We sell degassing chambers for casting resin, and customers keep asking for one fitting that does everything on the lid. I want a vacuum gauge manifold with two hand valves: one to the pump, one to let air back in. We'd need about 20,000 a year, made for around $25 each. Our lids are 10 to 20 mm thick with one plain 13 mm hole, and one version has to fit them all. The pump hose is 3/8 inch bore. The air inlet must be a standard G1/4 female thread (ISO 228), because some people connect dry gas there. What we supply on it must keep dust out of the resin.

Pumps move up to 150 l/min and the manifold shouldn't cost them more than 15% of that. Chambers go down to about 20 mbar absolute. With both valves shut, the reading should stay put for half an hour. It has to be readable to 0.05 bar over the full 0 to -1 bar while the pump shakes the lid, with no battery or mains. It must stand -20 to +60 °C, with resin vapour about.

You should see at a glance whether a valve is open, and work it with under 20 N without twisting the manifold on the lid. The pump valve gets reached from either side of the bench. The air valve is opened by feel, so it needs a definite end at open as well as at shut. Somebody will lean on a handle that is already at its stop; 100 N anywhere on it shouldn't bend anything. Keep the whole thing under 450 g, since it sits on the lid, and let it pack into a 220 x 165 x 40 mm box, handles set whichever way suits.

**Design reasoning**

## What the lid, the pump and the hand ask for

Everything hangs from one 13 mm hole, so the chamber, pump, air inlet and gauge must meet outside the lid. The gauge must read the chamber at every valve setting.

**Flow.** In a 7 mm bore, 150 l/min is 2.5 × 10⁻³ m³/s ÷ 38.5 mm² = 65 m/s. One velocity head is ½ × 1.2 × 65² = 2.5 kPa, or 2.5% of atmosphere. Bends and ends cost about 2.5 heads, so about 6%. A 5 mm bore would give 9.7% per head, about 24%, over the limit. I take 7 mm as the smallest bore from lid to hose.

**Pressure** is only 1 bar, inward. On a 12 mm valve seat it is 11 N. Hands load this product far more than vacuum does.

## Choosing the layout

| Choice | Taken | Rejected, and why |
|---|---|---|
| Junction | Cross, 43 mm over its ends, with screwed-in valves | A square brass block 43 × 43 × 16 mm has 29.6 cm³ against the cross's 12.1 cm³ before drilling. That adds about 147 g and takes the total to about 552 g |
| Valves | Quarter-turn ball, lever along the pipe when open | A needle valve takes several turns and doesn't show its setting |
| Gauge | Bourdon tube in a liquid-filled case | An electronic gauge needs power; a dry case leaves the pointer undamped |
| Lid fixing | One stem and a reversible nut | A stem for each range of lids means more than one version |

The gauge sits opposite the lid stem, with a valve on each side. Two crossing bores, 7 and 7.5 mm, join the four Rp1/4 ports. The taper studs enter 7 mm, about five threads. That is short, but it keeps the cross small. They go about 1.5 turns past hand-tight, with half a turn either way to line the pieces up, and anaerobic sealant closes the threads.

## Valves that show their setting

Each 14 mm chromed ball floats between two PTFE seats. The end cap tightens against the body's mouth, so machined depths set the seat preload at 0.05 mm, not the fitter's feel. Both valves share the same cap, ball, seats, stem and gland.

The stem is 22.2 mm long and the ball chamber 15 mm wide, so the stem enters from above. Atmosphere pushes it inward. A PTFE packing under a screwed gland seals it.

I estimate seat and packing friction at 0.7 N m. The shorter lever reaches 54.7 mm, so it needs 0.7 ÷ 0.0547 = 13 N at its tip, and 19 N at the middle of its grip, 37 mm out.

A lug on each body stops the lever. The pump lever has two shoulders and shuts to either side, which leaves it no stop at open. The vent lever has one shoulder and a horn, so it stops at both shut and open.

## One nut for lids of 10 to 20 mm

The lid is clamped between two 3 mm silicone gaskets. The nut goes 1.2 turns past touching at 1 mm pitch: 1.2 ÷ 6 = 20% squeeze. On a 10 mm lid the washer ends 4.6 mm short of the stem's plain shank end, so the nut has a 4.8 mm recess that passes over the shank. For lids above 15 mm it is turned round. A 20 mm lid still leaves about 2 full threads, though the nut has less than one to start on before the gaskets are squeezed.

## From a small tube movement to 270 degrees

The phosphor bronze tube is 10 × 2 mm with a 0.1 mm wall, bent 230° on a 17 mm radius. I estimate 1.5 mm of travel at its link for full vacuum. The pointer turns 270° through 12:1 gearing, so the sector turns 22.5°. On its 3.5 mm tail that is 1.4 mm of arc, which suits the tube. Fifty bar divisions put a mark every 0.02 bar. The dial has an inHg scale too, and bare marks wouldn't tell anyone what they read, so the laser also cuts a figure at each long mark and the unit of each scale.

The case holds 32 ml of glycol for damping, plus an air bubble, because the liquid grows by 1.6 to 1.9 ml over 80 K. The grade must stay liquid at -20 °C; pure ethylene glycol freezes at -13 °C. One O-ring keeps liquid from the vacuum passage and another keeps it from leaking out; each is squeezed 25%.

## Making 20,000 a year

A cross milled from a 43 × 43 × 16 mm billet would start at 250 g and finish near 44 g. The cost aim rules that out, so the cross and valve bodies are forged.

| Pieces | Material | Process and what it asks |
|---|---|---|
| Cross, valve bodies | brass CW617N | hot forged, then machined; one parting plane, draft |
| End caps, glands, connector | brass C360 | turned from bar, flats milled where needed; thread reliefs |
| Valve stems | stainless 17-4PH, H1025 | turned from bar bought already aged, flats milled |
| Balls | brass C360, chromed | turned, slotted, polished, plated; slot open at both ends |
| Seats, thrust washers, packings | PTFE | turned; simple rings |
| Levers | S355, zinc-plated | blanked and bent; one 4 mm thickness, 5 mm inside radius |
| Grips | PVC | moulded over the levers; even wall |
| Silencer cage and cap; window | PP; PC | injection moulded; draft |
| Lid stem; lid nut; lid washer | stainless 303; 304; 304 | turned; headed and tapped; blanked |
| Lid gaskets | silicone | die cut from sheet |
| Gauge block, tip piece | brass C360 | milled; round-ended tube pockets |
| Case, bezel | stainless 304 | blanked and drawn; generous radii |
| Bourdon tube | phosphor bronze | bent from flat tube; straight ends |
| Link; pointer; dial | brass C260; aluminium 5052 for both others | blanked; blanked; laser-cut |
| Rivets, stop pin; pointer hub | brass C260; nickel silver | cold headed; no undercuts |
| Window seal, fill plug | NBR | compression moulded; small undercuts |

Bought: O-rings, M6 lock nuts, M1.6 screws, the porous filter sleeve and the gauge movement.

## Assembly order

1. Press the seats into bodies and caps. Insert ball, then stem with thrust washer, then tighten the cap. Add packing, gland, lever and nut.
2. Solder the tube and its tip piece to the block and leak test. Add the movement and link.
3. Put this in the case and clamp it with the connector. Fit dial and pointer, then calibrate.
4. Add seal and window, crimp the bezel, fill and plug.
5. Screw the lid stem, valves and gauge into the cross. Add the silencer, then gaskets, washer and nut.

## Check against the brief

| Target | Verdict |
|---|---|
| Lids 10 to 20 mm, 13 mm hole | Met below 20 mm: 12.5 mm shank, 20% gasket squeeze throughout. Open at 20 mm, where the nut starts on less than one thread: the stem's thread must be longer |
| 3/8 inch hose, G1/4 inlet | Met for hose and thread: 10.4 mm barb ridges; G1/4 tapped 9 mm deep. A gas fitting with a 12 mm stud won't seat on its shoulder until the port is deepened, which takes a longer valve body |
| Dust kept out | To be tested: all inlet air passes the porous sleeve |
| Under 15% pump loss | To be tested; estimate 6% |
| 20 mbar, half an hour's hold | To be tested |
| Readable to 0.05 bar, unpowered | To be tested on a shaking lid: 0.05 bar turns the pointer 0.05 × 270 = 13.5°, past two marks of 0.02 bar, and the long marks every 0.2 bar carry figures |
| -20 to +60 °C, resin vapour | To be tested; the PP silencer is least tough when cold |
| Setting visible | Met: along the pipe is open, across is shut |
| Under 20 N | To be tested; estimate 13 N at the tip, 19 N at mid-grip, so the margin is thin |
| No twisting on the lid | To be tested: normal use applies 1.2 to 1.4 N m; estimated gasket grip is 2.4 N m |
| Pump valve from either side; air valve stops | Met: the pump lever shuts at 90° to either side; the vent lever meets its lug at open and at 90°, shut |
| 100 N anywhere on a handle | Not shown for the lugs, at about 130 of 140 MPa: they must be thicker. By the sums below, levers reach at most 337 of 355 MPa, stems at most 680 of 1,000 |
| Under 450 g | Met: 405 g filled |
| 220 × 165 × 40 mm box | Met: 198 × 147 × 31 mm, levers open |
| $25 | Not costed, and needs quotes for 20,000 a year; forgings, shared valve parts and a bought movement serve it |

Leaning hands size the levers, stems and stop lugs. The worst place is the vent handle's tip, 65.7 mm out. 100 N pressed down there toward the pipe gives 100 × 56 ÷ 24 mm³ = 233 MPa in the 4 mm strap, against a yield of 355 MPa. A 2.5 mm strap would see 600 MPa and bend. Both levers' eyes are 13.4 mm across, to make up for the stem's hole. That leaves 7.3 mm of width, which would see 6,570 ÷ 19.5 mm³ = 337 MPa if it took the whole moment.

The same push puts about 6,500 ÷ 21 mm³ = 310 MPa into the 6 mm stem, which might bend a brass one. If the threaded part between the flats took it all, it would see 6,500 ÷ 9.5 mm³ = 680 MPa. So the stems are 17-4PH stainless, which yields at 1,000 MPa.

With 100 N sideways at the tip, the lug sees 6,570 ÷ 8.6 = 764 N. At 6.5 mm thick it has about 130 MPa at its root; at 5 mm it would have about 210 MPa. Forged brass yields at about 140 MPa, so 6.5 mm leaves too little in hand. The manifold would probably slip on its gaskets first. The price of the thicker levers is 16 g.

Other trade-offs: the pump lever's open position is set by eye. The tube isn't stress relieved, to save cost, so its zero may drift. That stays open: the drift must be measured against 0.05 bar, and the tube stress relieved if it's too much. The gland has only 0.3 mm of travel left for packing wear; if cycling uses that up, its thread must be lengthened. The crimped gauge is replaced whole.

design.py (build123d, millimetres) builds the pieces and their assembly, and ends with product, the parts list, where each made piece names the folder of its shop programs. Its other words: bodies: what moves as one, the first standing still; joins: how the copies of a body hold; joints: a tree, each at 0 in the pose drawn; holds_by: the pair that keeps a setting, or hand, or load; stops: copies that meet at the end of a range; loops: pins that close a linkage; couples: gears, screws, belts and cables; order: each copy with the way it comes from, and how far; show: about six seconds of the product at work; stands: false if it is held, hung or bolted down; mounted: what a wall, door or bench holds; comes_out: pulls right out; tube: a soft hose that may be pinched shut; flexes: a piece that bends as the hinge; part_of: the larger machine; yearly: how many are made in a year; spec: the ratings, loads, sizes and flows of such a product; fills: oil, gas, sand, potting or vacuum in a vessel, not drawn. Part 1 of 2:

FILE: design.py
"""Vacuum chamber manifold: a cross with a filled gauge, a pump valve, a vent valve and a lid stem."""
from math import cos, radians, sin, tan

from build123d import *


AXIS_Z = 12  # pipe axes above the floor
PIPE_D, PIPE_PITCH, PIPE_TAPER = 13.16, 1.337, 1 / 16  # ISO 7-1: R1/4 studs in the cross's Rp1/4 ports
PIPE_GAUGE, PIPE_IN = 5, 7  # gauge length and engagement: a turn and a half past hand-tight, give or take half a turn to line up
PORT_THREAD, PORT_DEPTH, PORT_SINK, UNDERCUT_D = 7.3, 9.3, 13.5, 13.3  # the thread runs out into an undercut
STUD_RUN_OUT, LID_RUN_OUT, PORT_RUN_OUT = 0.9, 0.5, 0.6  # pipe threads are cut on into their reliefs, so that they screw home
RELIEF_W = 1  # floor of the reliefs that the M16 and M12 threads run out into
BORE, RISER_BORE = 7, 7.5  # along the valves, and from lid to gauge
DRILL_POINT, FORGE_DRAFT = 140, 4

# Cross
CROSS_REACH, SOCKET_D, SOCKET_START, ARM_AF, ARM_BLEND = 21.5, 16, 10.6, 11, 1

# Valves: origin at the ball's centre, outer end toward +x, stem along +y
VALVE_X = 38
MOUTH_X, MOUTH_D, STEP_X, BARREL_D = -10.5, 19.5, -3, 18.4
CAP_THREAD, CAP_PITCH, CAP_TAP = 16, 1, 6.8  # M16 x 1; the cap is tightened on the body's mouth
CHAMBER_D, CHAMBER_X = 15, 5
BALL_D, BALL_X, SLOT_W, SLOT_Y = 14, 6, 2.6, 4.8
SEAT_D, SEAT_BORE, SEAT_FACE, SEAT_BACK, SEAT_TIGHT = 12, 7.5, 5.2, 7.2, 0.06  # depths within 0.02
SEAT_PRELOAD, LIP_D, LIP_RELIEF = 0.05, 10.2, 0.2  # a seat's back is relieved, so that its lip springs on the ball
NECK_D, NECK_Y = 11, 14.5
LUG_BACK, LUG_FRONT, LUG_Y = -10.3, -7.5, 18.5
LUG_T = 6.5
BARB_START, BARB_END, BARB_RIDGES = 10.2, 33, (15, 20.5, 26)  # for 3/8 inch hose, which the ridges stretch by 9%
BARB_D, BARB_ROOT, BARB_TIP = 10.4, 9.5, 8.8
WAIST_X, WAIST_D, OCTAGON_X, OCTAGON_AF, VENT_END = 9, 16, 13, 16.5, 20
VENT_DRILL, VENT_TAP, VENT_DEPTH = 11.8, 9, 11.1  # ISO 228 G1/4; the silencer seats on its shoulder
FLANGE_X, CAP_HEX_X, CAP_AF, RELIEF_D = -12, -14.3, 14, 11.2
CAP_END = CROSS_REACH - PIPE_IN - VALVE_X
STEM_D, STEM_PITCH, STEM_TOP = 6, 1, 27.2  # M6
STEM_PLAY, STEM_AF, TANG_W, TANG_Y = 0.04, 4, 2.5, (5, 7.2)
COLLAR_D, COLLAR_Y, THRUST_D, THRUST_T = 8, (9, 9.7), 7.9, 0.5  # the collar runs between thrust washer and packing
PACKING_D, PACKING_T, PACKING_NIP = 8.25, 1.5, 0.04
GLAND_D, GLAND_PITCH, GLAND_TAP, GLAND_SINK, GLAND_BORE = 9, 0.75, 3.8, 9.5, 6.1  # M9 x 0.75
GLAND_TAKE_UP = 0.3  # the thread runs on into the hexagon's corners, to take up the packing's wear
GLAND_Y, GLAND_AF = (COLLAR_Y[1] + PACKING_T - PACKING_NIP, 15.8), 8
THRUST_Y = COLLAR_Y[0] - THRUST_T

# Levers: length of the flat, angle and length of the rise, length of the handle
LEVER_Y, LEVER_W, LEVER_DROOP, LEVER_RADII, STOP_R = 16, 9, 4, (5, 5), 10
LEVER_T = 4  # stands 100 N pressed down on the tip
PUMP_LEVER, VENT_LEVER = (11, 36, 9.8, 22.5), (9.5, 42, 7.8, 35)
PUMP_EYE, VENT_EYE = 6.7, 6.7  # the pump lever's eye is round and clears the lug: it shuts to either side
HORN_Y = -7  # the vent lever's horn is drawn out along the lug's flank
GRIP_WALL, GRIP_ON_RISE = 1.05, 6.5

# Silencer: origin on the face of the vent valve
CAGE_D, CAGE_L, CAGE_FLOOR, CAGE_BORE = 14.5, 31, 1.5, (11.15, 11.9)
WINDOW_X, WINDOW_L, WINDOW_W, RIB_W = (7.5, 18), 9, 3.1, 1.4
CATCH_X, CATCH_L, CATCH_W, CATCH_H = 27.2, 2.5, 2.6, 0.35
CATCH_EDGE = 2.9  # from the axis to both walls of a catch window
KEY_AF, BOSS_D, BOSS_H = 5, 10, 1
SLEEVE_D, SLEEVE_L, SLEEVE_PLUG, KEY_DEPTH = 11.2, 23, 2, 4.5  # the cap holds the sleeve wedged in the foot of the cage

# Lid fitting, for a lid 10 to 20 thick with a 13 hole: distances from the cross's centre
SHANK_D, SHANK_END, LID_BORE = 12.5, 45.5, 8.5
LID_THREAD, LID_PITCH, LID_NUT_AF, LID_NUT_H, LID_NUT_SINK = 12, 1, 17, 9, 12.8  # M12 x 1
RECESS_D, RECESS_SINK = 13.2, 14.4  # the nut's recess passes over the shank; for a lid over 15 the nut is turned round
RECESS_DEPTH = 4.8
RED_RING, RED_RING_GAP, WASHER_D, WASHER_BORE, WASHER_T = (12, 2), 1.6, 24, 12.6, 1.5
LID_FLANGE = CROSS_REACH + RED_RING_GAP  # the upper disc is in one piece with the stem
GASKET_D, GASKET_BORE, GASKET_T = 20, 11.5, 3  # 70 Shore A, squeezed 20% by 1.2 turns of the nut; the outer one seals

# Gauge: origin where the pointer's axis meets the plane of the pipes
GAUGE_Y = 62.5
CASE_D, CASE_T, CASE_FLAT, CASE_BACK, CASE_RIM, RIM_D, CASE_CORNER = 49, 0.5, 23, -11.5, 14.8, 54, 2.5
DENT_Y, DENT_W, DENT_H, DENT_DEPTH = -9.5, 23.5, 17, 2.5
BEZEL_D, BEZEL_T, BEZEL_BORE, BEZEL_TOP, BEZEL_CORNER, BEZEL_LIP = 55, 0.4, 44.5, 19, 2.5, 51.4
PANE_D, PANE_T = 52.4, 2.5
PANE_Z = BEZEL_TOP - BEZEL_T - PANE_T
SEAL_BORE, SEAL_T, SEAL_H = 46, 1.6, 2.5
PLUG_D, PLUG_RIM, PLUG_H = 11, 0.7, 5.8
PLUG_HOLE, PLUG_NECK, PLUG_BEAD = 6, 7, 8
HEX_AF, HEX_START, HEX_END, SHOULDER_D = 14, 24.5, 36, 13.4
CASE_RING, CASE_RING_GAP = (11, 1), 0.75
SPIGOT_D, SPIGOT_PITCH, SPIGOT_DRILL, SPIGOT_L, GAUGE_BORE = 8, 0.75, 7.25, 6.8, 3.5  # M8 x 0.75
PILOT_D, CASE_HOLE, BLOCK_TAP, BLOCK_DEPTH, FEED_D = 9, 9.15, 7.3, 9, 1
BLOCK_RING, GROOVE_AT, GROOVE_W = (7, 1), 1.1, 1.3  # shuts the filling off from the vacuum
RING_BORE, RING_DEPTH, LEAD_IN_D, LEAD_IN_ANGLE = 8.5, 2, 9.2, 60
BLOCK_W, BLOCK_Y, LEDGE_Y, LEDGE_Z = 14, (CASE_T - CASE_FLAT, -4.5), -9.5, 3.5
BLOCK_BACK = CASE_BACK + DENT_DEPTH + CASE_T
DIAL_D, DIAL_Z, DIAL_T, DIAL_FLAT, DIAL_HOLE = 47.4, 10.7, 0.8, 22.2, 3
SCREW_D, SCREW_PITCH, SCREW_L, SCREW_DRILL, SCREW_CLEAR, SCREW_TAP, SCREW_DEPTH = 1.6, 0.35, 3, 1.25, 1.8, 3.3, 3.9
DIAL_SCREWS, MOVEMENT_SCREWS = [(-3.4, -12), (3.4, -12)], [(-3.4, -7.5), (3.4, -7.5)]
ZERO, SWEEP = -45, 270  # the pointer's rest, and its turn for 1 bar
SCALES = [(16.2, 1, 60, SWEEP * 1.016), (15.8, -1, 50, SWEEP)]  # inHg and bar: radius, outward, divisions, arc
TICKS, TICK_DEPTH = {"short": (1.4, 0.4), "long": (2.6, 0.7)}, 0.3
FIGURES = [("0 5 10 15 20 25 30", 20.5, 2.2), ("0 -0.2 -0.4 -0.6 -0.8 -1", 10, 3)]  # at each scale's long ticks: radius, type size
UNITS = [("inHg", (0, -18), 2.2), ("bar", (0, 5), 3)]
POINTER_Z, POINTER_T, POINTER_TIP, POINTER_TAIL, NEEDLE_W, POINTER_EYE = 13.6, 0.4, 18, 11, 0.7, 5.6
HUB_D, HUB_SHANK, HUB_LIP, HUB_LIP_H, HUB_PIPE, HUB_Z = 4.5, 2.6, 3.2, 0.3, 1.8, (-2, 1.3)
SPINDLE_D, SPINDLE_TAPER, SPINDLE_GRIP, HUB_TIGHT = 1, 1 / 20, 1.6, 0.004  # hub and spindle wedge on the same taper
PIN_D, PIN_H, PIN_R = 1.4, 2.9, 15.5
PIN_SHANK, PIN_HOLE = 0.9, 1

# Bourdon tube and movement
TUBE_CENTRE, TUBE_R, TUBE_START, TUBE_ARC, TUBE_LEAD = Vector(0, 2.5), 17, 245, 230, 2.5
TUBE_W, TUBE_T, TUBE_CORNER, TUBE_WALL, SOLDER_GAP = 10, 2, 0.95, 0.1, 0.05  # drawn spring-hard
TUBE_CURL = -3.6  # degrees that the tip swings at -1 bar against the hairspring: 1.5 mm at the link
TIP_W, TIP_T, TIP_LAP, TIP_FLOOR, EAR_HOLE, EAR_END = 12, 4, 2, 1, 3, 5
MODULE, PINION_TEETH, RATIO, SECTOR_ANGLE, TAIL_L, TAIL_ANGLE = 0.15, 10, 12, -15, 3.5, -35
LOOP_L, LOOP_W, TAIL_EYE = 3, 1.2, 2.6  # the tail is a hairpin: opening it by 0.1 takes 6 degrees off the span
PLATE_T, FRONT_PLATE_Z, PILLARS, ARBOR_D = 0.8, 8.5, [(-4, 0), (8.5, 4)], 1.6
SECTOR_Z, SECTOR_T, LINK_T, LINK_W, LINK_HOLE, LINK_PLAY, LINK_FLOAT = 5.2, 0.8, 0.5, 3.6, 2, 0.04, 0.25
RIVET_SHANK, RIVET_HOLE, RIVET_HEAD, RIVET_HEAD_H, UPSET_RIM, UPSET_H = 1.15, 1.2, 2.8, 0.4, 0.3, 0.3


def polar(radius, angle):
    return Vector(radius * cos(radians(angle)), radius * sin(radians(angle)))


TUBE_END = TUBE_START - TUBE_ARC
TUBE_ROOT = Pos(TUBE_CENTRE + polar(TUBE_R, TUBE_START)) * Rot(Z=TUBE_START - 90) * Pos(-TUBE_LEAD, 0)
TUBE_TIP = Pos(TUBE_CENTRE + polar(TUBE_R, TUBE_END)) * Rot(Z=TUBE_END - 90) * Pos(TUBE_LEAD, 0)
TUBE_PIVOT = TUBE_CENTRE + polar(8, TUBE_START - TUBE_ARC / 2)  # the tip's path is nearly an arc about this
SECTOR_AT = polar(MODULE * PINION_TEETH * (RATIO + 1) / 2, SECTOR_ANGLE)
TIP_PIN, TAIL_PIN = (TUBE_TIP * Pos(EAR_HOLE, 0)).position, SECTOR_AT + polar(TAIL_L, TAIL_ANGLE)
LINK_L = (TAIL_PIN - TIP_PIN).length + LINK_PLAY  # the hairspring has taken up the play when the pointer is fitted
STOP_PIN = polar(PIN_R, ZERO) + polar((NEEDLE_W + PIN_D) / 2, ZERO - 90)


def pipe_stud(tip, taper=PIPE_TAPER):
    """Outline of a male R1/4 end (G1/4 without taper), from its tip to its thread relief."""
    flank = [(PIPE_D + (at - PIPE_GAUGE) * taper, tip + at) for at in (1, PIPE_IN)]
    return [(flank[0][0] - 2, tip), *flank, (RELIEF_D, tip + PIPE_IN + 1.1)]


# Turned outlines: (diameter, place along the axis)
SOCKET_RIM = [(SOCKET_D, CROSS_REACH - 0.2), (SOCKET_D - 0.4, CROSS_REACH)]
PORT = [(d, CROSS_REACH - depth) for d, depth in ((PORT_SINK, 0), (PIPE_D, (PORT_SINK - PIPE_D) / 2), (PIPE_D, PORT_THREAD),
                                                  (UNDERCUT_D, PORT_THREAD), (UNDERCUT_D, PORT_DEPTH))]
BARREL = [(MOUTH_D, MOUTH_X), (MOUTH_D, STEP_X - 0.3), (BARREL_D, STEP_X + 0.3)]
NECK_ROOT = [(NECK_D + 4.5, 4), (NECK_D, 10.2)]
SEAT_RECESS = [(SEAT_D + 0.3, CHAMBER_X), (SEAT_D, CHAMBER_X + 0.3), (SEAT_D, SEAT_BACK)]
CHAMBER = [(CHAMBER_D + 1.4, MOUTH_X), (CHAMBER_D, MOUTH_X + 0.7), (CHAMBER_D, CHAMBER_X), *SEAT_RECESS]
BARB = [(BARREL_D, BARB_START - 0.8), (BARREL_D - 1.6, BARB_START), (BARB_ROOT, BARB_START),
        *[p for x in BARB_RIDGES for p in ((BARB_ROOT, x - 0.5), (BARB_D, x), (BARB_D, x + 0.4))], (BARB_TIP, BARB_END)]
END_CAP = [*pipe_stud(CAP_END), (RELIEF_D, CAP_HEX_X), (CAP_AF, CAP_HEX_X), (CAP_AF + 1.6, CAP_HEX_X + 0.5),
           (CAP_AF + 1.6, FLANGE_X), (MOUTH_D - 0.8, FLANGE_X), (MOUTH_D, FLANGE_X + 0.4), (MOUTH_D, MOUTH_X - 0.2)]
CAP_SPIGOT = [(MOUTH_D - 0.4, MOUTH_X), (CAP_THREAD - 1.4, MOUTH_X), (CAP_THREAD - 1.4, MOUTH_X + RELIEF_W),
              (CAP_THREAD, MOUTH_X + 1.8), (CAP_THREAD, -CHAMBER_X - 0.7), (CAP_THREAD - 1.4, -CHAMBER_X)]
STEM_FOOT = [(STEM_D - 0.6, TANG_Y[0]), (STEM_D - STEM_PLAY, TANG_Y[0] + 0.3), (STEM_D - STEM_PLAY, COLLAR_Y[0]),
             (COLLAR_D, COLLAR_Y[0])]
STEM_HEAD = [(COLLAR_D, COLLAR_Y[1]), (STEM_D, COLLAR_Y[1]), (STEM_D, STEM_TOP - 0.7), (STEM_D - 1.4, STEM_TOP)]
GLAND = [(GLAND_D - 1, GLAND_Y[0]), (GLAND_D - 1, GLAND_Y[0] + 0.5), (GLAND_D, GLAND_Y[0] + 1), (GLAND_D, GLAND_Y[1])]
LID_HEAD = [*pipe_stud(CROSS_REACH - PIPE_IN)[:3], (RED_RING[0], CROSS_REACH + 0.6), (RED_RING[0], LID_FLANGE),
            (WASHER_D - 0.4, LID_FLANGE), (WASHER_D, LID_FLANGE + 0.2)]
LID_SHANK = [(WASHER_D, LID_FLANGE + WASHER_T - 0.2), (WASHER_D - 0.4, LID_FLANGE + WASHER_T), (SHANK_D, LID_FLANGE + WASHER_T),
             (SHANK_D, SHANK_END - 0.5), (SHANK_D - 0.4, SHANK_END)]
LID_STUD = [(LID_THREAD - 1.3, SHANK_END), (LID_THREAD - 1.3, SHANK_END + RELIEF_W), (LID_THREAD, SHANK_END + 1.8),
            (LID_THREAD, SHANK_END + LID_NUT_H - 0.7), (LID_THREAD - 1.4, SHANK_END + LID_NUT_H)]
CASE_Y = GAUGE_Y - CASE_FLAT
CONNECTOR_FOOT = [*pipe_stud(CROSS_REACH - PIPE_IN), (RELIEF_D, HEX_START), (HEX_AF - 0.4, HEX_START), (HEX_AF + 3, HEX_START + 1)]
CONNECTOR_HEAD = [(HEX_AF + 3, HEX_END - 1), (SHOULDER_D, HEX_END), (SHOULDER_D, CASE_Y - CASE_RING_GAP), (CASE_RING[0], CASE_Y - CASE_RING_GAP),
                  (CASE_RING[0], CASE_Y), (PILOT_D, CASE_Y), (PILOT_D, CASE_Y + CASE_T), (SPIGOT_D, CASE_Y + GROOVE_AT),
                  (SPIGOT_D, CASE_Y + SPIGOT_L - 0.5), (SPIGOT_D - 1, CASE_Y + SPIGOT_L)]


def turned(outline, axis=Axis.Z, mode=Mode.ADD, blends=(), radius=1):
    """Revolves an outline, closed to its axis, into the part being built; blends are the corners to round."""
    plane = Plane.YX if axis == Axis.X else Plane.XY if axis == Axis.Y else Plane.XZ
    ends = [(0, at) for d, at in (outline[-1], outline[0]) if d]
    with BuildSketch(plane) as half:
        Polygon(*[(d / 2, at) for d, at in outline], *ends, align=None)
        for d, at in blends:
            fillet(half.vertices().sort_by_distance((d / 2, at))[0], radius)
    revolve(half.sketch, axis, mode=mode)


def tapped(mouth, way, thread, tap_depth, drill, depth):
    """Outline of a tapped blind hole that ends in the drill's point."""
    point = drill / 2 / tan(radians(DRILL_POINT / 2))
    steps = [(thread, 0), (thread, tap_depth), (drill, tap_depth), (drill, depth), (0, depth + point)]
    return [(d, mouth + way * at) for d, at in steps]


def prism(plane, across_flats, length, sides=6, rotation=0, mode=Mode.ADD):
    with BuildSketch(plane) as flats:
        RegularPolygon(across_flats / 2, sides, major_radius=False, rotation=rotation)
    extrude(flats.sketch, length, mode=mode)


def ring(outside, bore, height):
    with BuildPart() as part:
        turned([(outside, 0), (outside, height)])
        Hole(bore / 2)
    return part.part


def cross_blank(socket):
    """Four hexagonal arms, each ending in a round socket of this outline."""
    with BuildPart() as arm:
        turned(socket, Axis.X)
        for draft in (-FORGE_DRAFT, FORGE_DRAFT):
            split(bisect_by=Plane((SOCKET_START - 0.2, 0, 0), z_dir=(1, 0, tan(radians(draft)))))
        prism(Plane.YZ, ARM_AF, SOCKET_START + 1)
    with BuildPart() as blank:
        with PolarLocations(0, 4):
            add(arm.part)
        fillet([e for e in blank.edges() if abs(abs(e.center().X) - abs(e.center().Y)) < 0.01], ARM_BLEND)
    return blank.part


def make_cross():
    with BuildPart() as port:
        turned(PORT, Axis.X)
    blank = cross_blank([(SOCKET_D, 0), *SOCKET_RIM])
    with BuildPart() as cross:
        add(blank)
        with PolarLocations(0, 4):
            add(port.part, mode=Mode.SUBTRACT)
        for d, axis in ((BORE, Axis.X), (RISER_BORE, Axis.Y)):
            turned([(d, -CROSS_REACH), (d, CROSS_REACH)], axis, Mode.SUBTRACT)
    return cross.part


def body_blank(barrel, neck_stock=0):
    """A valve's barrel with its neck and stop lug."""
    with BuildPart() as blank:
        turned(barrel, Axis.X, blends=[(d, x) for d, x in barrel if d >= WAIST_D and MOUTH_X < x < OCTAGON_X])
        crown = [(0, NECK_Y + 1.5 * neck_stock)] if neck_stock else []
        turned([*NECK_ROOT, (NECK_D, NECK_Y + neck_stock), *crown], Axis.Y, blends=NECK_ROOT[1:], radius=3)
        with BuildSketch():
            Polygon((LUG_BACK, 8), (-4, 8), (-4, NECK_Y - 0.2), (LUG_FRONT, NECK_Y - 0.2), (LUG_FRONT, LUG_Y), (LUG_BACK, LUG_Y), align=None)
        extrude(amount=LUG_T / 2, both=True, taper=FORGE_DRAFT)
    return blank.part


def valve_body(blank, port):
    with BuildPart() as body:
        add(blank)
        turned(CHAMBER, Axis.X, Mode.SUBTRACT)
        turned([(CAP_THREAD, MOUTH_X), (CAP_THREAD, MOUTH_X + CAP_TAP)], Axis.X, Mode.SUBTRACT)
        turned([(BORE, 0), (BORE, BARB_END)], Axis.X, Mode.SUBTRACT)
        if port:
            turned(port, Axis.X, Mode.SUBTRACT)
        turned([(STEM_D, 0), (STEM_D, THRUST_Y), (COLLAR_D, THRUST_Y), (COLLAR_D, THRUST_Y + 0.3), (PACKING_D, THRUST_Y + 0.3),
                (PACKING_D, NECK_Y - GLAND_TAP), (GLAND_D, NECK_Y - GLAND_TAP), (GLAND_D, NECK_Y - (GLAND_SINK - GLAND_D) / 2),
                (GLAND_SINK, NECK_Y)], Axis.Y, Mode.SUBTRACT)
    return body.part


def make_pump_valve_body():
    return valve_body(body_blank(BARREL + BARB), None)


def vent_blank(mouth, end, neck_stock=0):
    with BuildPart() as octagon:
        turned([(WAIST_D, OCTAGON_X), (OCTAGON_AF + 2, OCTAGON_X + 1.2), (OCTAGON_AF + 2, VENT_END - 1), (WAIST_D, VENT_END)], Axis.X)
        prism(Plane.YZ, OCTAGON_AF, VENT_END, 8, mode=Mode.INTERSECT)
    barrel = body_blank([*mouth, (BARREL_D, WAIST_X - 0.6), (WAIST_D, WAIST_X + 0.4), *end], neck_stock)
    with BuildPart() as blank:
        add([barrel, octagon.part])
    return blank.part


def make_vent_valve_body():
    return valve_body(vent_blank(BARREL, [(WAIST_D, VENT_END)]), tapped(VENT_END, -1, PIPE_D, VENT_TAP, VENT_DRILL, VENT_DEPTH))


def make_end_cap():
    with BuildPart() as cap:
        turned(END_CAP + CAP_SPIGOT, Axis.X)
        with BuildSketch(Plane.YZ.offset(CAP_HEX_X)):
            Circle(MOUTH_D / 2)
            RegularPolygon(CAP_AF / 2, 6, major_radius=False, mode=Mode.SUBTRACT)
        extrude(amount=FLANGE_X - CAP_HEX_X, mode=Mode.SUBTRACT)
        turned([(BORE, CAP_END), (BORE, -SEAT_BACK), *[(d, -x) for d, x in SEAT_RECESS[::-1]]], Axis.X, Mode.SUBTRACT)
    return cap.part


def make_ball():
    with BuildPart() as ball:
        Sphere(BALL_D / 2, rotation=(0, 90, 0))
        Box(2 * BALL_X, CHAMBER_D, CHAMBER_D, mode=Mode.INTERSECT)
        Cylinder(BORE / 2, BALL_D, rotation=(0, 90, 0), mode=Mode.SUBTRACT)
        with Locations((0, SLOT_Y + BALL_D / 2)):
            Box(SLOT_W, BALL_D, BALL_D, mode=Mode.SUBTRACT)
    return ball.part


def make_seat():
    with BuildPart() as seat:
        turned([(SEAT_D + SEAT_TIGHT, SEAT_FACE), (SEAT_D + SEAT_TIGHT, SEAT_BACK), (LIP_D, SEAT_BACK), (LIP_D, SEAT_BACK - LIP_RELIEF)], Axis.X)
        turned([(SEAT_BORE, SEAT_FACE), (SEAT_BORE, SEAT_BACK)], Axis.X, Mode.SUBTRACT)
        Sphere(BALL_D / 2 - SEAT_PRELOAD, rotation=(0, 90, 0), mode=Mode.SUBTRACT)
    return seat.part


def flats(across, low, high):
    """Cuts two flats, facing x, on a part that stands along y."""
    with Locations(*[(side * (across + NECK_D) / 2, (low + high) / 2) for side in (-1, 1)]):
        Box(NECK_D, high - low, NECK_D, mode=Mode.SUBTRACT)


def make_valve_stem():
    with BuildPart() as stem:
        turned(STEM_FOOT + STEM_HEAD, Axis.Y)
        flats(TANG_W, *TANG_Y)
        flats(STEM_AF, LEVER_Y, STEM_TOP)
    return stem.part


def make_thrust_washer():
    return ring(THRUST_D, GLAND_BORE, THRUST_T)


def make_stem_packing():
    return ring(PACKING_D, STEM_D, PACKING_T)


def make_gland():
    with BuildPart() as gland:
        turned(GLAND, Axis.Y)
        turned([(GLAND_BORE, y) for y in GLAND_Y], Axis.Y, Mode.SUBTRACT)
        with BuildSketch(Plane.XZ.offset(-GLAND_Y[1])):
            Circle(NECK_D / 2)
            RegularPolygon(GLAND_AF / 2, 6, major_radius=False, mode=Mode.SUBTRACT)
        extrude(amount=GLAND_Y[1] - NECK_Y, mode=Mode.SUBTRACT)
    return gland.part


def lever_path(flat, angle, rise, handle):
    """Middle line of a lever from the end of its flat: bend, bare rise, covered rise, bend, handle."""
    with BuildLine():
        first = JernArc((flat, LEVER_T / 2), (1, 0), LEVER_RADII[0] + LEVER_T / 2, angle)
        bare = PolarLine(first @ 1, rise - GRIP_ON_RISE, angle)
        covered = PolarLine(bare @ 1, GRIP_ON_RISE, angle)
        second = JernArc(covered @ 1, covered % 1, LEVER_RADII[1] + LEVER_T / 2, -angle - LEVER_DROOP)
        end = PolarLine(second @ 1, handle, -LEVER_DROOP)
    return [line.edge() for line in (first, bare, covered, second, end)]


def strap(section, path):
    """A section swept along a lever's path and ended in a half round."""
    start, end = (Plane(edge @ t, x_dir=(0, 0, 1), z_dir=edge % t) for edge, t in ((path[0], 0), (path[-1], 1)))
    half = split(end * section, Plane.XY)
    with BuildPart() as part:
        sweep(start * section, Wire(path))
        revolve(half, Axis(end.origin, -end.y_dir), 180)
    return part.part


def lever_eye(flat, radius, one_way):
    """The flat of a lever. Its shoulders meet the lug when shut; a one-way lever's horn meets it when open."""
    stop, half = LUG_T / 2, LEVER_W / 2
    with BuildSketch() as eye:
        Circle(radius)
        shoulder = [(flat, half), (flat - 1, half), (stop + 2, STOP_R), (stop, STOP_R)]
        horn = [(0, 0), (0, -stop), (-STOP_R, -stop), (-STOP_R, HORN_Y + 2), (3 - STOP_R, HORN_Y), (3, HORN_Y), (flat - 1, -half), (flat, -half)]
        Polygon(*shoulder, *([(stop, 0)] + horn if one_way else [(x, -y) for x, y in shoulder[::-1]]), align=None)
        fillet([v for v in eye.vertices() if v.X < stop + 3 and Vector(v).length > STOP_R], 0.5)
    return eye.sketch


def lever_hole():
    with BuildSketch() as hole:
        Circle(STEM_D / 2 + 0.05)
        Rectangle(STEM_AF + 0.1, NECK_D, mode=Mode.INTERSECT)
    return hole.sketch


def lever(sizes, eye):
    arm, hole = strap(Rectangle(LEVER_W, LEVER_T), lever_path(*sizes)), lever_hole()
    with BuildPart() as part:
        with BuildSketch(Plane.XZ):
            add(eye)
            add(hole, mode=Mode.SUBTRACT)
        extrude(amount=-LEVER_T)
        add(arm)
    return part.part


def make_pump_lever():
    return lever(PUMP_LEVER, lever_eye(PUMP_LEVER[0], PUMP_EYE, False))


def make_vent_lever():
    return lever(VENT_LEVER, lever_eye(VENT_LEVER[0], VENT_EYE, True))


def grip(sizes):
    w, t = LEVER_W / 2 + GRIP_WALL, LEVER_T / 2 + GRIP_WALL
    with BuildSketch() as section:  # crowned for draft
        Polygon((w, -t), (w, t), (0, t + 0.1), (-w, t), (-w, -t), (0, -t - 0.1), align=None)
        fillet([v for v in section.vertices() if abs(v.X) > 1], GRIP_WALL)
    path = lever_path(*sizes)
    skin, core = strap(section.sketch, path[2:]), strap(Rectangle(LEVER_W, LEVER_T), path[1:])
    with BuildPart() as part:
        add(skin)
        add(core, mode=Mode.SUBTRACT)
    return part.part


def make_pump_grip():
    return grip(PUMP_LEVER)


def make_vent_grip():
    return grip(VENT_LEVER)


CAGE_CORE = [(BORE + 1.4, -PIPE_IN), (BORE + 1.6, CAGE_FLOOR), (CAGE_BORE[0], CAGE_FLOOR), (CAGE_BORE[1], CAGE_L)]


def make_silencer_cage():
    with BuildPart() as windows:  # those of one mould half
        with BuildSketch(Plane.XY.offset(CAGE_D / 2)):
            with Locations(*[(x, y * (WINDOW_W + RIB_W)) for x in WINDOW_X for y in (-1.5, -0.5, 0.5, 1.5)]):
                RectangleRounded(WINDOW_L, WINDOW_W, 0.8)
        extrude(amount=(RIB_W - CAGE_D) / 2, taper=1)
        with BuildSketch(Plane.XY.offset(CATCH_EDGE)):
            with Locations(*[(CATCH_X - CATCH_L / 2, y * (CATCH_EDGE + CAGE_D / 4)) for y in (-1, 1)]):
                Rectangle(CATCH_L, CAGE_D / 2)
        extrude(amount=CAGE_D / 2)
    with BuildPart() as cage:
        turned([*pipe_stud(-PIPE_IN, 0)[:3], (CAGE_D, 0), (CAGE_D, CAGE_L)], Axis.X)
        fillet(cage.edges().sort_by(Axis.X)[-1], 0.7)
        turned(CAGE_CORE, Axis.X, Mode.SUBTRACT)
        with Locations(Rot(X=0), Rot(X=180)):
            add(windows.part, mode=Mode.SUBTRACT)
    return cage.part


def make_silencer_cap():
    d, face = CAGE_BORE[1] - 0.25, CAGE_FLOOR + SLEEVE_L
    with BuildPart() as cap:
        turned([(d - 0.4, CATCH_X - CATCH_L + 0.3), (CAGE_BORE[1] + 2 * CATCH_H, CATCH_X - 0.5), (CAGE_BORE[1] + 2 * CATCH_H, CATCH_X)], Axis.X)
        with BuildSketch(Plane.YZ):  # four barbs
            Rectangle(CAGE_D, CATCH_W, rotation=45)
            Rectangle(CAGE_D, CATCH_W, rotation=-45)
        extrude(amount=CAGE_L, mode=Mode.INTERSECT)
        turned([(BORE - 2, face), (BORE - 2, face - SLEEVE_PLUG), (BORE, face - SLEEVE_PLUG), (BORE, face),
                (d - 0.3, face), (d, CATCH_X), (d - 0.2, CAGE_L - BOSS_H), (BOSS_D, CAGE_L - BOSS_H), (BOSS_D - 0.2, CAGE_L)], Axis.X)
        with BuildSketch(Plane.YZ.offset(CAGE_L)):
            RegularPolygon(KEY_AF / 2 + 0.1, 6, major_radius=False)
        extrude(amount=-KEY_DEPTH, taper=1, mode=Mode.SUBTRACT)
    return cap.part


def make_filter_sleeve():
    return ring(SLEEVE_D, BORE, SLEEVE_L)


def make_lid_stem():
    with BuildPart() as stem:
        turned(LID_HEAD + LID_SHANK + LID_STUD)
        turned([(LID_BORE, 0), (LID_BORE, SHANK_END + LID_NUT_H)], mode=Mode.SUBTRACT)
    return stem.part


def nut_outline(across_flats, height):
    """The cones that break a nut's corners."""
    face, corner, cone = across_flats - 0.4, across_flats * 1.2, across_flats / 15
    return [(face, 0), (corner, cone), (corner, height - cone), (face, height)]


NUT_RECESS = [(RECESS_SINK, 0), (RECESS_D, (RECESS_SINK - RECESS_D) / 2), (RECESS_D, RECESS_DEPTH)]


def make_lid_nut():
    with BuildPart() as nut:
        prism(Plane.XY, LID_NUT_AF, LID_NUT_H)
        turned(nut_outline(LID_NUT_AF, LID_NUT_H), mode=Mode.INTERSECT)
        turned(NUT_RECESS, mode=Mode.SUBTRACT)
        with Locations((0, 0, LID_NUT_H)):
            CounterSinkHole(LID_THREAD / 2, LID_NUT_SINK / 2, counter_sink_angle=90)
    return nut.part


def make_lid_washer():
    return ring(WASHER_D, WASHER_BORE, WASHER_T)


def make_lid_gasket():
    return ring(GASKET_D, GASKET_BORE, GASKET_T)


def make_gauge_connector():
    groove = ring(PILOT_D, BLOCK_RING[0], GROOVE_W)
    with BuildPart() as connector:
        turned(CONNECTOR_FOOT + CONNECTOR_HEAD)
        prism(Plane.XY, HEX_AF, GAUGE_Y, mode=Mode.INTERSECT)
        with Locations((0, 0, CASE_Y + GROOVE_AT)):
            add(groove, mode=Mode.SUBTRACT)
        turned([(GAUGE_BORE, 0), (GAUGE_BORE, GAUGE_Y)], mode=Mode.SUBTRACT)
    return connector.part


def tube_pocket(plane, depth):
    with BuildSketch(plane) as mouth:
        SlotOverall(TUBE_W + 2 * SOLDER_GAP, TUBE_T + 2 * SOLDER_GAP, rotation=90)
    extrude(mouth.sketch, depth, mode=Mode.SUBTRACT)


def make_gauge_block():
    root = Plane(TUBE_ROOT * Plane.YZ.location)
    lead_in = (LEAD_IN_D - RING_BORE) / 2 / tan(radians(LEAD_IN_ANGLE / 2))
    with BuildPart() as screw_hole:
        turned(tapped(0, -1, SCREW_D, SCREW_TAP, SCREW_DRILL, SCREW_DEPTH))
    with BuildPart() as block:
        with BuildSketch(Plane.YZ):
            Polygon((BLOCK_Y[0], BLOCK_BACK), (BLOCK_Y[1], BLOCK_BACK), (BLOCK_Y[1], LEDGE_Z), (LEDGE_Y, LEDGE_Z),
                    (LEDGE_Y, DIAL_Z), (BLOCK_Y[0], DIAL_Z), align=None)
        extrude(amount=BLOCK_W / 2, both=True)
        turned(tapped(BLOCK_Y[0], 1, SPIGOT_D, BLOCK_TAP, SPIGOT_DRILL, BLOCK_DEPTH), Axis.Y, Mode.SUBTRACT)
        turned([(LEAD_IN_D, BLOCK_Y[0]), (RING_BORE, BLOCK_Y[0] + lead_in), (RING_BORE, BLOCK_Y[0] + RING_DEPTH)], Axis.Y, Mode.SUBTRACT)
        tube_pocket(root, TUBE_LEAD + 1)
        with Locations(root):
            Cylinder(FEED_D / 2, 2 * TUBE_LEAD, mode=Mode.SUBTRACT)
        with Locations(*[(*p, DIAL_Z) for p in DIAL_SCREWS], *[(*p, LEDGE_Z) for p in MOVEMENT_SCREWS]):
            add(screw_hole.part, mode=Mode.SUBTRACT)
    return block.part


def make_bourdon_tube():
    with BuildPart() as tube:
        with BuildLine():
            lead = PolarLine(TUBE_ROOT.position, TUBE_LEAD, TUBE_START - 90)
            arc = JernArc(lead @ 1, lead % 1, TUBE_R, -TUBE_ARC)
            Line(arc @ 1, TUBE_TIP.position)
        with BuildSketch(Plane(TUBE_ROOT * Plane.YZ.location)):
            RectangleRounded(TUBE_T, TUBE_W, TUBE_CORNER)
            offset(amount=-TUBE_WALL, mode=Mode.SUBTRACT)
        sweep()
    return tube.part


def make_tip_piece():
    with BuildPart() as tip:
        with Locations((-TIP_LAP, 0)):
            Box(TIP_LAP + TIP_FLOOR, TIP_T, TIP_W, align=(Align.MIN, Align.CENTER, Align.CENTER))
        with Locations((0, 0, SECTOR_Z)):
            Box(EAR_END, TIP_T, SECTOR_T, align=(Align.MIN, Align.CENTER, Align.MIN))
        tube_pocket(Plane.YZ, -TIP_LAP)
        with Locations((EAR_HOLE, 0)):
            Hole(RIVET_HOLE / 2)
    return tip.part


def make_link():
    with BuildPart() as link:
        with BuildSketch():
            SlotCenterToCenter(LINK_L, LINK_W)
            with GridLocations(LINK_L, 0, 2, 1):
                Circle(LINK_HOLE / 2, mode=Mode.SUBTRACT)
        extrude(amount=LINK_T)
    return link.part


RIVET_TOP = [(LINK_HOLE - LINK_PLAY, 0), (LINK_HOLE - LINK_PLAY, LINK_T + LINK_FLOAT), (RIVET_HEAD, LINK_T + LINK_FLOAT),
             (RIVET_HEAD, LINK_T + LINK_FLOAT + RIVET_HEAD_H)]
PIN_TOP = [(PIN_D, 0), (PIN_D, PIN_H)]


def riveted(top, shank, sheet):
    """A shouldered pin whose shank is upset under a sheet."""
    upset = shank + 2 * UPSET_RIM
    with BuildPart() as pin:
        turned([(upset, -sheet - UPSET_H), (upset, -sheet), (shank, -sheet), (shank, 0), *top])
    return pin.part


def make_link_rivet():
    return riveted(RIVET_TOP, RIVET_SHANK, SECTOR_T)


def make_stop_pin():
    return riveted(PIN_TOP, PIN_SHANK, DIAL_T)


def make_movement_frame():
    with BuildPart() as frame:
        with BuildSketch(Plane.XY.offset(LEDGE_Z), Plane.XY.offset(FRONT_PLATE_Z)):
            Polygon(SECTOR_AT, *PILLARS[::-1], align=None)
            offset(amount=1.6)
        with BuildSketch(Plane.XY.offset(LEDGE_Z)):
            with Locations((0, LEDGE_Y + 0.2)):
                Rectangle(BLOCK_W - 2, 12, align=(Align.CENTER, Align.MIN))
        extrude(amount=PLATE_T)
        with BuildSketch(Plane.XY.offset(LEDGE_Z)):
            with Locations(*PILLARS):
                Circle(1.2)
        extrude(amount=FRONT_PLATE_Z - LEDGE_Z)
        with Locations((0, 0), SECTOR_AT):
            Hole(SPINDLE_D / 2 + 0.03)
        with Locations(*MOVEMENT_SCREWS):
            Hole(SCREW_CLEAR / 2)
    return frame.part


def tooth(root, tip):
    """A gear tooth about its pitch point, from its half widths in modules."""
    flank = [(-1.5, root), (0, 0.74), (0.5, (0.74 + tip) / 2 + 0.03), (1, tip)]
    Polygon(*[(x * MODULE, -y * MODULE) for x, y in flank], *[(x * MODULE, y * MODULE) for x, y in flank[::-1]], align=None)


def arbor(d, nose):
    low, high = LEDGE_Z + PLATE_T + 0.05, FRONT_PLATE_Z - 0.05
    turned([(SPINDLE_D, LEDGE_Z), (SPINDLE_D, low), (ARBOR_D, low), (ARBOR_D, low + 0.4), (d, low + 0.5),
            (d, high - 1.5), (ARBOR_D, high - 1.4), (ARBOR_D, high), (SPINDLE_D, high), *nose])


def hairpin():
    """The sector's tail, from the arbor round a loop to the link's rivet."""
    with BuildSketch() as tail:
        with Locations((TAIL_L / 2, 0)):
            SlotCenterToCenter(2 * LOOP_L, TAIL_L + LOOP_W, rotation=90)
            SlotCenterToCenter(2 * LOOP_L, TAIL_L - LOOP_W, rotation=90, mode=Mode.SUBTRACT)
        split(bisect_by=Plane.XZ)
        with Locations((0, 0), (TAIL_L, 0)):
            Circle(TAIL_EYE / 2)
        with Locations((TAIL_L, 0)):
            Circle(RIVET_HOLE / 2, mode=Mode.SUBTRACT)
    return tail.sketch


def make_movement_sector():
    tail = Rot(Z=TAIL_ANGLE) * hairpin()
    teeth = PINION_TEETH * RATIO
    radius, step = MODULE * teeth / 2, 360 / teeth
    first, count = SECTOR_ANGLE + 180 - 2 * step, 12
    with BuildPart() as sector:
        with BuildSketch(Plane.XY.offset(SECTOR_Z)):
            Polygon((0, 0), polar(2 * radius, first - step / 2), polar(2 * radius, first + (count - 0.5) * step), align=None)
            Circle(radius - 1.25 * MODULE, mode=Mode.INTERSECT)
            with PolarLocations(radius, count, first, count * step):
                tooth(1.25, 0.36)
            add(tail)
        extrude(amount=SECTOR_T)
        arbor(ARBOR_D, [(SPINDLE_D, FRONT_PLATE_Z + PLATE_T)])
    return sector.part


def make_movement_pinion():
    seat = POINTER_Z + HUB_Z[0]
    with BuildPart() as pinion:
        arbor(MODULE * (PINION_TEETH - 2.5), [(SPINDLE_D, seat - SPINDLE_GRIP), (SPINDLE_D - 2 * SPINDLE_GRIP * SPINDLE_TAPER, seat + SPINDLE_GRIP)])
        with BuildSketch(Plane.XY.offset(SECTOR_Z - 0.2)):
            with PolarLocations(MODULE * PINION_TEETH / 2, PINION_TEETH, SECTOR_ANGLE + 180 / PINION_TEETH):
                tooth(0.55, 0.25)
        extrude(amount=2 * SECTOR_T)
    return pinion.part


def case_form(inset, rim_d=RIM_D + 6):
    """The solid bounded by the case's outer skin (inset 0) or inner skin (inset CASE_T), with a plate over its rim."""
    rim = CASE_RIM - CASE_T + inset
    with BuildPart() as form:
        with BuildSketch(Plane.XY.offset(CASE_BACK + inset)) as plan:
            Circle(CASE_D / 2 - inset)
            split(bisect_by=Plane.XZ.offset(CASE_FLAT - inset), keep=Keep.BOTTOM)
            fillet(plan.vertices().group_by(Axis.Y)[0], 5 - inset)
        extrude(amount=rim - CASE_BACK - inset)
        fillet(form.edges().group_by(Axis.Z)[0], CASE_CORNER - inset)
        with BuildSketch(Plane.XY.offset(CASE_BACK + inset)):
            with Locations((0, DENT_Y)):
                RectangleRounded(DENT_W + inset * 2 / 3, DENT_H + inset * 2 / 3, 5.5 + inset / 3)
        extrude(amount=DENT_DEPTH, taper=53, mode=Mode.SUBTRACT)
        levels = form.faces().filter_by(Plane.XY).sort_by(Axis.Z)
        fillet(levels[0].inner_wires()[0].edges(), 2 - inset)
        fillet(form.faces().filter_by(Plane.XY).sort_by(Axis.Z)[1].edges(), 1.5 + inset)
        turned([(rim_d, rim), (rim_d, BEZEL_TOP)])
        fillet(form.faces().filter_by(Plane.XY).sort_by(Axis.Z)[-2].inner_wires()[0].edges(), 1 + inset)
    return form.part


def make_gauge_case():
    outer, inner = case_form(0, RIM_D), case_form(CASE_T)
    with BuildPart() as case:
        add(outer)
        add(inner, mode=Mode.SUBTRACT)
        turned([(CASE_HOLE, -CASE_D), (CASE_HOLE, 0), (PLUG_HOLE, 0), (PLUG_HOLE, CASE_D)], Axis.Y, Mode.SUBTRACT)
    return case.part


BEZEL_BACK = CASE_RIM - CASE_T - BEZEL_T


def bezel_form(inset, low):
    with BuildPart() as form:
        turned([(BEZEL_D - 2 * inset, low), (BEZEL_D - 2 * inset, BEZEL_TOP - inset)])
        fillet(form.edges().sort_by(Axis.Z)[-1], BEZEL_CORNER - inset)
    return form.part


def make_bezel():
    outer, inner = bezel_form(0, BEZEL_BACK), bezel_form(BEZEL_T, BEZEL_BACK + BEZEL_T)
    with BuildPart() as bezel:
        add(outer)
        fillet(bezel.edges().sort_by(Axis.Z)[0], BEZEL_T)
        add(inner, mode=Mode.SUBTRACT)
        turned([(BEZEL_LIP, 0), (BEZEL_LIP, CASE_RIM), (BEZEL_BORE, CASE_RIM), (BEZEL_BORE, BEZEL_TOP)], mode=Mode.SUBTRACT)
    return bezel.part


def make_window():
    with BuildPart() as window:
        turned([(PANE_D, 0), (PANE_D - 0.1, PANE_T)])
        chamfer(window.edges().sort_by(Axis.Z)[-1], 1)
    return window.part


def make_window_seal():
    with BuildPart() as seal:
        turned([(RIM_D, 0), (RIM_D, SEAL_H)])
        with Locations((0, 0, SEAL_H)):
            CounterBoreHole(SEAL_BORE / 2, PANE_D / 2, SEAL_H - SEAL_T)
    return seal.part


def make_fill_plug():
    with BuildPart() as plug:
        turned([(PLUG_HOLE - 1, -2.6), (PLUG_BEAD, -1.2), (PLUG_BEAD, -0.7), (PLUG_NECK, -0.7), (PLUG_NECK, -0.2),
                (PLUG_D, -0.2), (PLUG_D, PLUG_RIM), (PLUG_D - 2, 1.2), (2.8, 1.4), (2.6, PLUG_H - 1.8), (0.8, PLUG_H)])
        turned([(2, -2.6), (1.3, 1), (1, PLUG_H - 2.4)], mode=Mode.SUBTRACT)  # vents the case once the tip is snipped
    return plug.part


def ticks():
    """Radius of the middle, angle, length and width of every tick."""
    for radius, way, divisions, arc in SCALES:
        for i in range(divisions + 1):
            length, width = TICKS["short" if i % 10 else "long"]
            yield radius + way * length / 2, ZERO + arc * i / divisions, length, width


def figures():
    """Text, type size and place of every figure and unit."""
    for (_, _, divisions, arc), (row, radius, size) in zip(SCALES, FIGURES):
        for i, figure in enumerate(row.split()):
            yield figure, size, polar(radius, ZERO + arc * 10 * i / divisions)
    for unit, place, size in UNITS:
        yield unit, size, place


def dial_plan():
    with BuildSketch() as plan:
        Circle(DIAL_D / 2)
        split(bisect_by=Plane.XZ.offset(DIAL_FLAT), keep=Keep.BOTTOM)
        Circle(DIAL_HOLE / 2, mode=Mode.SUBTRACT)
        with Locations(*DIAL_SCREWS):
            Circle(SCREW_CLEAR / 2, mode=Mode.SUBTRACT)
        with Locations(STOP_PIN):
            Circle(PIN_HOLE / 2, mode=Mode.SUBTRACT)
    return plan.sketch


def make_dial():
    with BuildPart() as dial:
        extrude(dial_plan(), DIAL_T)
        with BuildSketch(Plane.XY.offset(DIAL_T)):
            for size in TICKS.values():
                with Locations(*[Rot(Z=angle) * Pos(radius, 0) for radius, angle, *tick in ticks() if tuple(tick) == size]):
                    Rectangle(*size)
            for figure, type_size, place in figures():
                with Locations(place):
                    Text(figure, type_size)
        extrude(amount=-TICK_DEPTH, mode=Mode.SUBTRACT)
    return dial.part


def make_pointer():
    side = [(-POINTER_TAIL, 1.4), (0, 0.9), (PIN_R - 2, NEEDLE_W / 2), (POINTER_TIP, NEEDLE_W / 2)]
    with BuildPart() as pointer:
        with BuildSketch():
            Polygon(*[(x, -y) for x, y in side], *side[::-1], align=None)
            Circle(POINTER_EYE / 2)
            Circle(HUB_SHANK / 2, mode=Mode.SUBTRACT)
        extrude(amount=POINTER_T)
    return pointer.part


HUB_HEAD = [(HUB_SHANK, POINTER_T), (HUB_D, POINTER_T), (HUB_D, HUB_Z[1])]
HUB_BORE = [(SPINDLE_D - HUB_TIGHT - (SPINDLE_GRIP + z - HUB_Z[0]) * SPINDLE_TAPER, z) for z in (HUB_Z[0], POINTER_T)]


def make_pointer_hub():
    with BuildPart() as hub:
        turned([(HUB_PIPE, HUB_Z[0]), (HUB_PIPE, -HUB_LIP_H), (HUB_LIP, -HUB_LIP_H), (HUB_LIP, 0), (HUB_SHANK, 0), *HUB_HEAD])
        turned(HUB_BORE, mode=Mode.SUBTRACT)
    return hub.part


def make_o_ring(bore, cord):
    with BuildPart() as o_ring:
        Torus((bore + cord) / 2, cord / 2)
    return o_ring.part


def make_lever_nut():  # ISO 7040 M6
    with BuildPart() as nut:
        prism(Plane.XY, 10, 5.2)
        turned(nut_outline(10, 5.2), mode=Mode.INTERSECT)
        turned([(9.4, 5.2), (9.4, 7)])
        fillet(nut.edges().sort_by(Axis.Z)[-1], 0.8)
        Hole(STEM_D / 2)
    return nut.part


def make_screw():  # ISO 7045 M1.6, locked with lacquer
    with BuildPart() as screw:
        turned([(SCREW_D, -SCREW_L), (SCREW_D, 0), (3.2, 0), (3.2, 1.3)])
        fillet(screw.edges().sort_by(Axis.Z)[-1], 0.7)
        with BuildSketch(Plane.XY.offset(1.3)):
            Rectangle(1.7, 0.4)
            Rectangle(0.4, 1.7)
        extrude(amount=-0.8, mode=Mode.SUBTRACT)
    return screw.part

CENTRE = Pos(0, 0, AXIS_Z)
PUMP, VENT = VALVES = CENTRE * Pos(-VALVE_X, 0) * Rot(Y=180), CENTRE * Pos(VALVE_X, 0)
UP = Rot(X=-90)  # a part's z toward the gauge
LID = CENTRE * Rot(X=90)
SILENCER = VENT * Pos(VENT_END, 0)
GAUGE = CENTRE * Pos(0, GAUGE_Y)
LINK_Z = SECTOR_Z + SECTOR_T

if __name__ == "__main__":
    end_cap, ball, seat, stem, thrust, gland = make_end_cap(), make_ball(), make_seat(), make_valve_stem(), make_thrust_washer(), make_gland()
    packing, lever_nut, screw = make_stem_packing(), make_lever_nut(), make_screw()
    gasket, rivet = make_lid_gasket(), make_link_rivet()
    assembly = Compound(children=[
        CENTRE * make_cross(),  # Cross-1
        PUMP * make_pump_valve_body(),  # Pump valve body-1
        VENT * make_vent_valve_body(),  # Vent valve body-1
        *[valve * end_cap for valve in VALVES],  # End cap
        *[valve * ball for valve in VALVES],  # Ball
        *[valve * Rot(Y=turn) * seat for valve in VALVES for turn in (0, 180)],  # Seat
        *[valve * stem for valve in VALVES],  # Valve stem
        *[valve * UP * Pos(Z=THRUST_Y) * thrust for valve in VALVES],  # Thrust washer
        *[valve * UP * Pos(Z=COLLAR_Y[1]) * packing for valve in VALVES],  # Stem packing
        *[valve * gland for valve in VALVES],  # Gland
        PUMP * Pos(0, LEVER_Y) * make_pump_lever(),  # Pump lever-1
        VENT * Pos(0, LEVER_Y) * make_vent_lever(),  # Vent lever-1
        PUMP * Pos(0, LEVER_Y) * make_pump_grip(),  # Pump grip-1
        VENT * Pos(0, LEVER_Y) * make_vent_grip(),  # Vent grip-1
        *[valve * UP * Pos(Z=LEVER_Y + LEVER_T) * lever_nut for valve in VALVES],  # Lever nut
        SILENCER * make_silencer_cage(),  # Silencer cage-1
        SILENCER * Pos(CAGE_FLOOR, 0) * Rot(Y=90) * make_filter_sleeve(),  # Filter sleeve-1
        SILENCER * make_silencer_cap(),  # Silencer cap-1
        LID * make_lid_stem(),  # Lid stem-1
        LID * Pos(Z=(CROSS_REACH + LID_FLANGE) / 2) * make_o_ring(*RED_RING),  # Red O-ring-1
        LID * Pos(Z=LID_FLANGE + WASHER_T + 2 * GASKET_T) * make_lid_washer(),  # Lid washer-1
        *[LID * Pos(Z=LID_FLANGE + WASHER_T + i * GASKET_T) * gasket for i in range(2)],  # Lid gasket
        LID * Pos(Z=SHANK_END) * make_lid_nut(),  # Lid nut-1
        CENTRE * UP * make_gauge_connector(),  # Gauge connector-1
        CENTRE * UP * Pos(Z=CASE_Y - CASE_RING_GAP / 2) * make_o_ring(*CASE_RING),  # Case O-ring-1
        CENTRE * UP * Pos(Z=CASE_Y + GROOVE_AT + GROOVE_W / 2) * make_o_ring(*BLOCK_RING),  # Block O-ring-1
        GAUGE * make_gauge_case(),  # Gauge case-1
        GAUGE * make_gauge_block(),  # Gauge block-1
        GAUGE * make_bourdon_tube(),  # Bourdon tube-1
        GAUGE * TUBE_TIP * make_tip_piece(),  # Tip piece-1
        GAUGE * make_movement_frame(),  # Movement frame-1
        GAUGE * Pos(SECTOR_AT) * make_movement_sector(),  # Movement sector-1
        GAUGE * make_movement_pinion(),  # Movement pinion-1
        GAUGE * Pos(Z=LINK_Z) * Plane((TIP_PIN + TAIL_PIN) / 2, TAIL_PIN - TIP_PIN).location * make_link(),  # Link-1
        *[GAUGE * Pos(pin) * Pos(Z=LINK_Z) * rivet for pin in (TIP_PIN, TAIL_PIN)],  # Link rivet
        *[GAUGE * Pos(*p, LEDGE_Z + PLATE_T) * screw for p in MOVEMENT_SCREWS],  # Screw
        *[GAUGE * Pos(*p, DIAL_Z + DIAL_T) * screw for p in DIAL_SCREWS],  # Screw
        GAUGE * Pos(Z=DIAL_Z) * make_dial(),  # Dial-1
        GAUGE * Pos(STOP_PIN) * Pos(Z=DIAL_Z + DIAL_T) * make_stop_pin(),  # Stop pin-1
        GAUGE * Pos(Z=POINTER_Z) * Rot(Z=ZERO) * make_pointer(),  # Pointer-1
        GAUGE * Pos(Z=POINTER_Z) * make_pointer_hub(),  # Pointer hub-1
        GAUGE * Pos(Z=CASE_RIM) * make_window_seal(),  # Window seal-1
        GAUGE * Pos(Z=PANE_Z) * make_window(),  # Window-1
        GAUGE * make_bezel(),  # Bezel-1
        GAUGE * UP * Pos(Z=CASE_D / 2) * make_fill_plug(),  # Fill plug-1
    ])


def at(place, *point):
    return list((place * Pos(*point)).position)


def put(way, travel, *copies):
    return {"put": list(copies), "from": way, "travel": travel}


def group(name, first, *steps):
    return {"group": name, "steps": [{"put": [first]}, *steps]}


X, Y, Z, NX, NY = [1, 0, 0], [0, 1, 0], [0, 0, 1], [-1, 0, 0], [0, -1, 0]


def valve_steps(name, n, mouth):
    return [group(f"{name} stem", f"Valve stem-{n}", put(NY, 10, f"Thrust washer-{n}")),
            group(f"{name} handle", f"{name} lever-1", put([-a for a in mouth], 55, f"{name} grip-1")),  # moulded in place
            group(f"{name} cap", f"End cap-{n}", put([-a for a in mouth], 5, f"Seat-{2 * n}")),
            group(f"{name} valve", f"{name} valve body-1",
                  put(mouth, 25, f"Seat-{2 * n - 1}"), put(mouth, 25, f"Ball-{n}"), put(Y, 20, f"@{name} stem"), put(mouth, 25, f"@{name} cap"),
                  *[put(Y, 20, copy) for copy in (f"Stem packing-{n}", f"Gland-{n}", f"@{name} handle", f"Lever nut-{n}")])]


MADE = {
    "Cross": ("brass CW617N", "brass"), "Pump valve body": ("brass CW617N", "brass"), "Vent valve body": ("brass CW617N", "brass"),
    "End cap": ("brass C360", "brass"), "Ball": ("brass C360", "chrome"), "Seat": ("PTFE", "white plastic"),
    "Valve stem": ("stainless steel 17-4PH", "stainless steel"), "Thrust washer": ("PTFE", "white plastic"), "Gland": ("brass C360", "brass"),
    "Stem packing": ("PTFE", "white plastic"),
    "Pump lever": ("structural steel S355", "zinc steel"), "Vent lever": ("structural steel S355", "zinc steel"),
    "Pump grip": ("PVC", "#12965a plastic"), "Vent grip": ("PVC", "#ee4f1e plastic"),
    "Silencer cage": ("PP", "#0a55dc plastic"), "Silencer cap": ("PP", "#0a55dc plastic"),
    "Lid stem": ("stainless steel 303", "stainless steel"), "Lid nut": ("stainless steel 304", "stainless steel"),
    "Lid washer": ("stainless steel 304", "stainless steel"), "Lid gasket": ("silicone", "#dcdcdc plastic"),
    "Gauge connector": ("brass C360", "brass"), "Gauge block": ("brass C360", "brass"),
    "Gauge case": ("stainless steel 304", "stainless steel"), "Bezel": ("stainless steel 304", "polished stainless steel"),
    "Bourdon tube": ("phosphor bronze", "bronze"), "Tip piece": ("brass C360", "brass"),
    "Link": ("brass C260", "brass"), "Link rivet": ("brass C260", "brass"), "Stop pin": ("brass C260", "brass"),
    "Dial": ("aluminium 5052-H32", "white paint"), "Pointer": ("aluminium 5052-H32", "black paint"),
    "Pointer hub": ("nickel silver", "nickel"), "Window": ("PC", "clear"),
    "Window seal": ("rubber NBR", "black rubber"), "Fill plug": ("rubber NBR", "black rubber"),
}
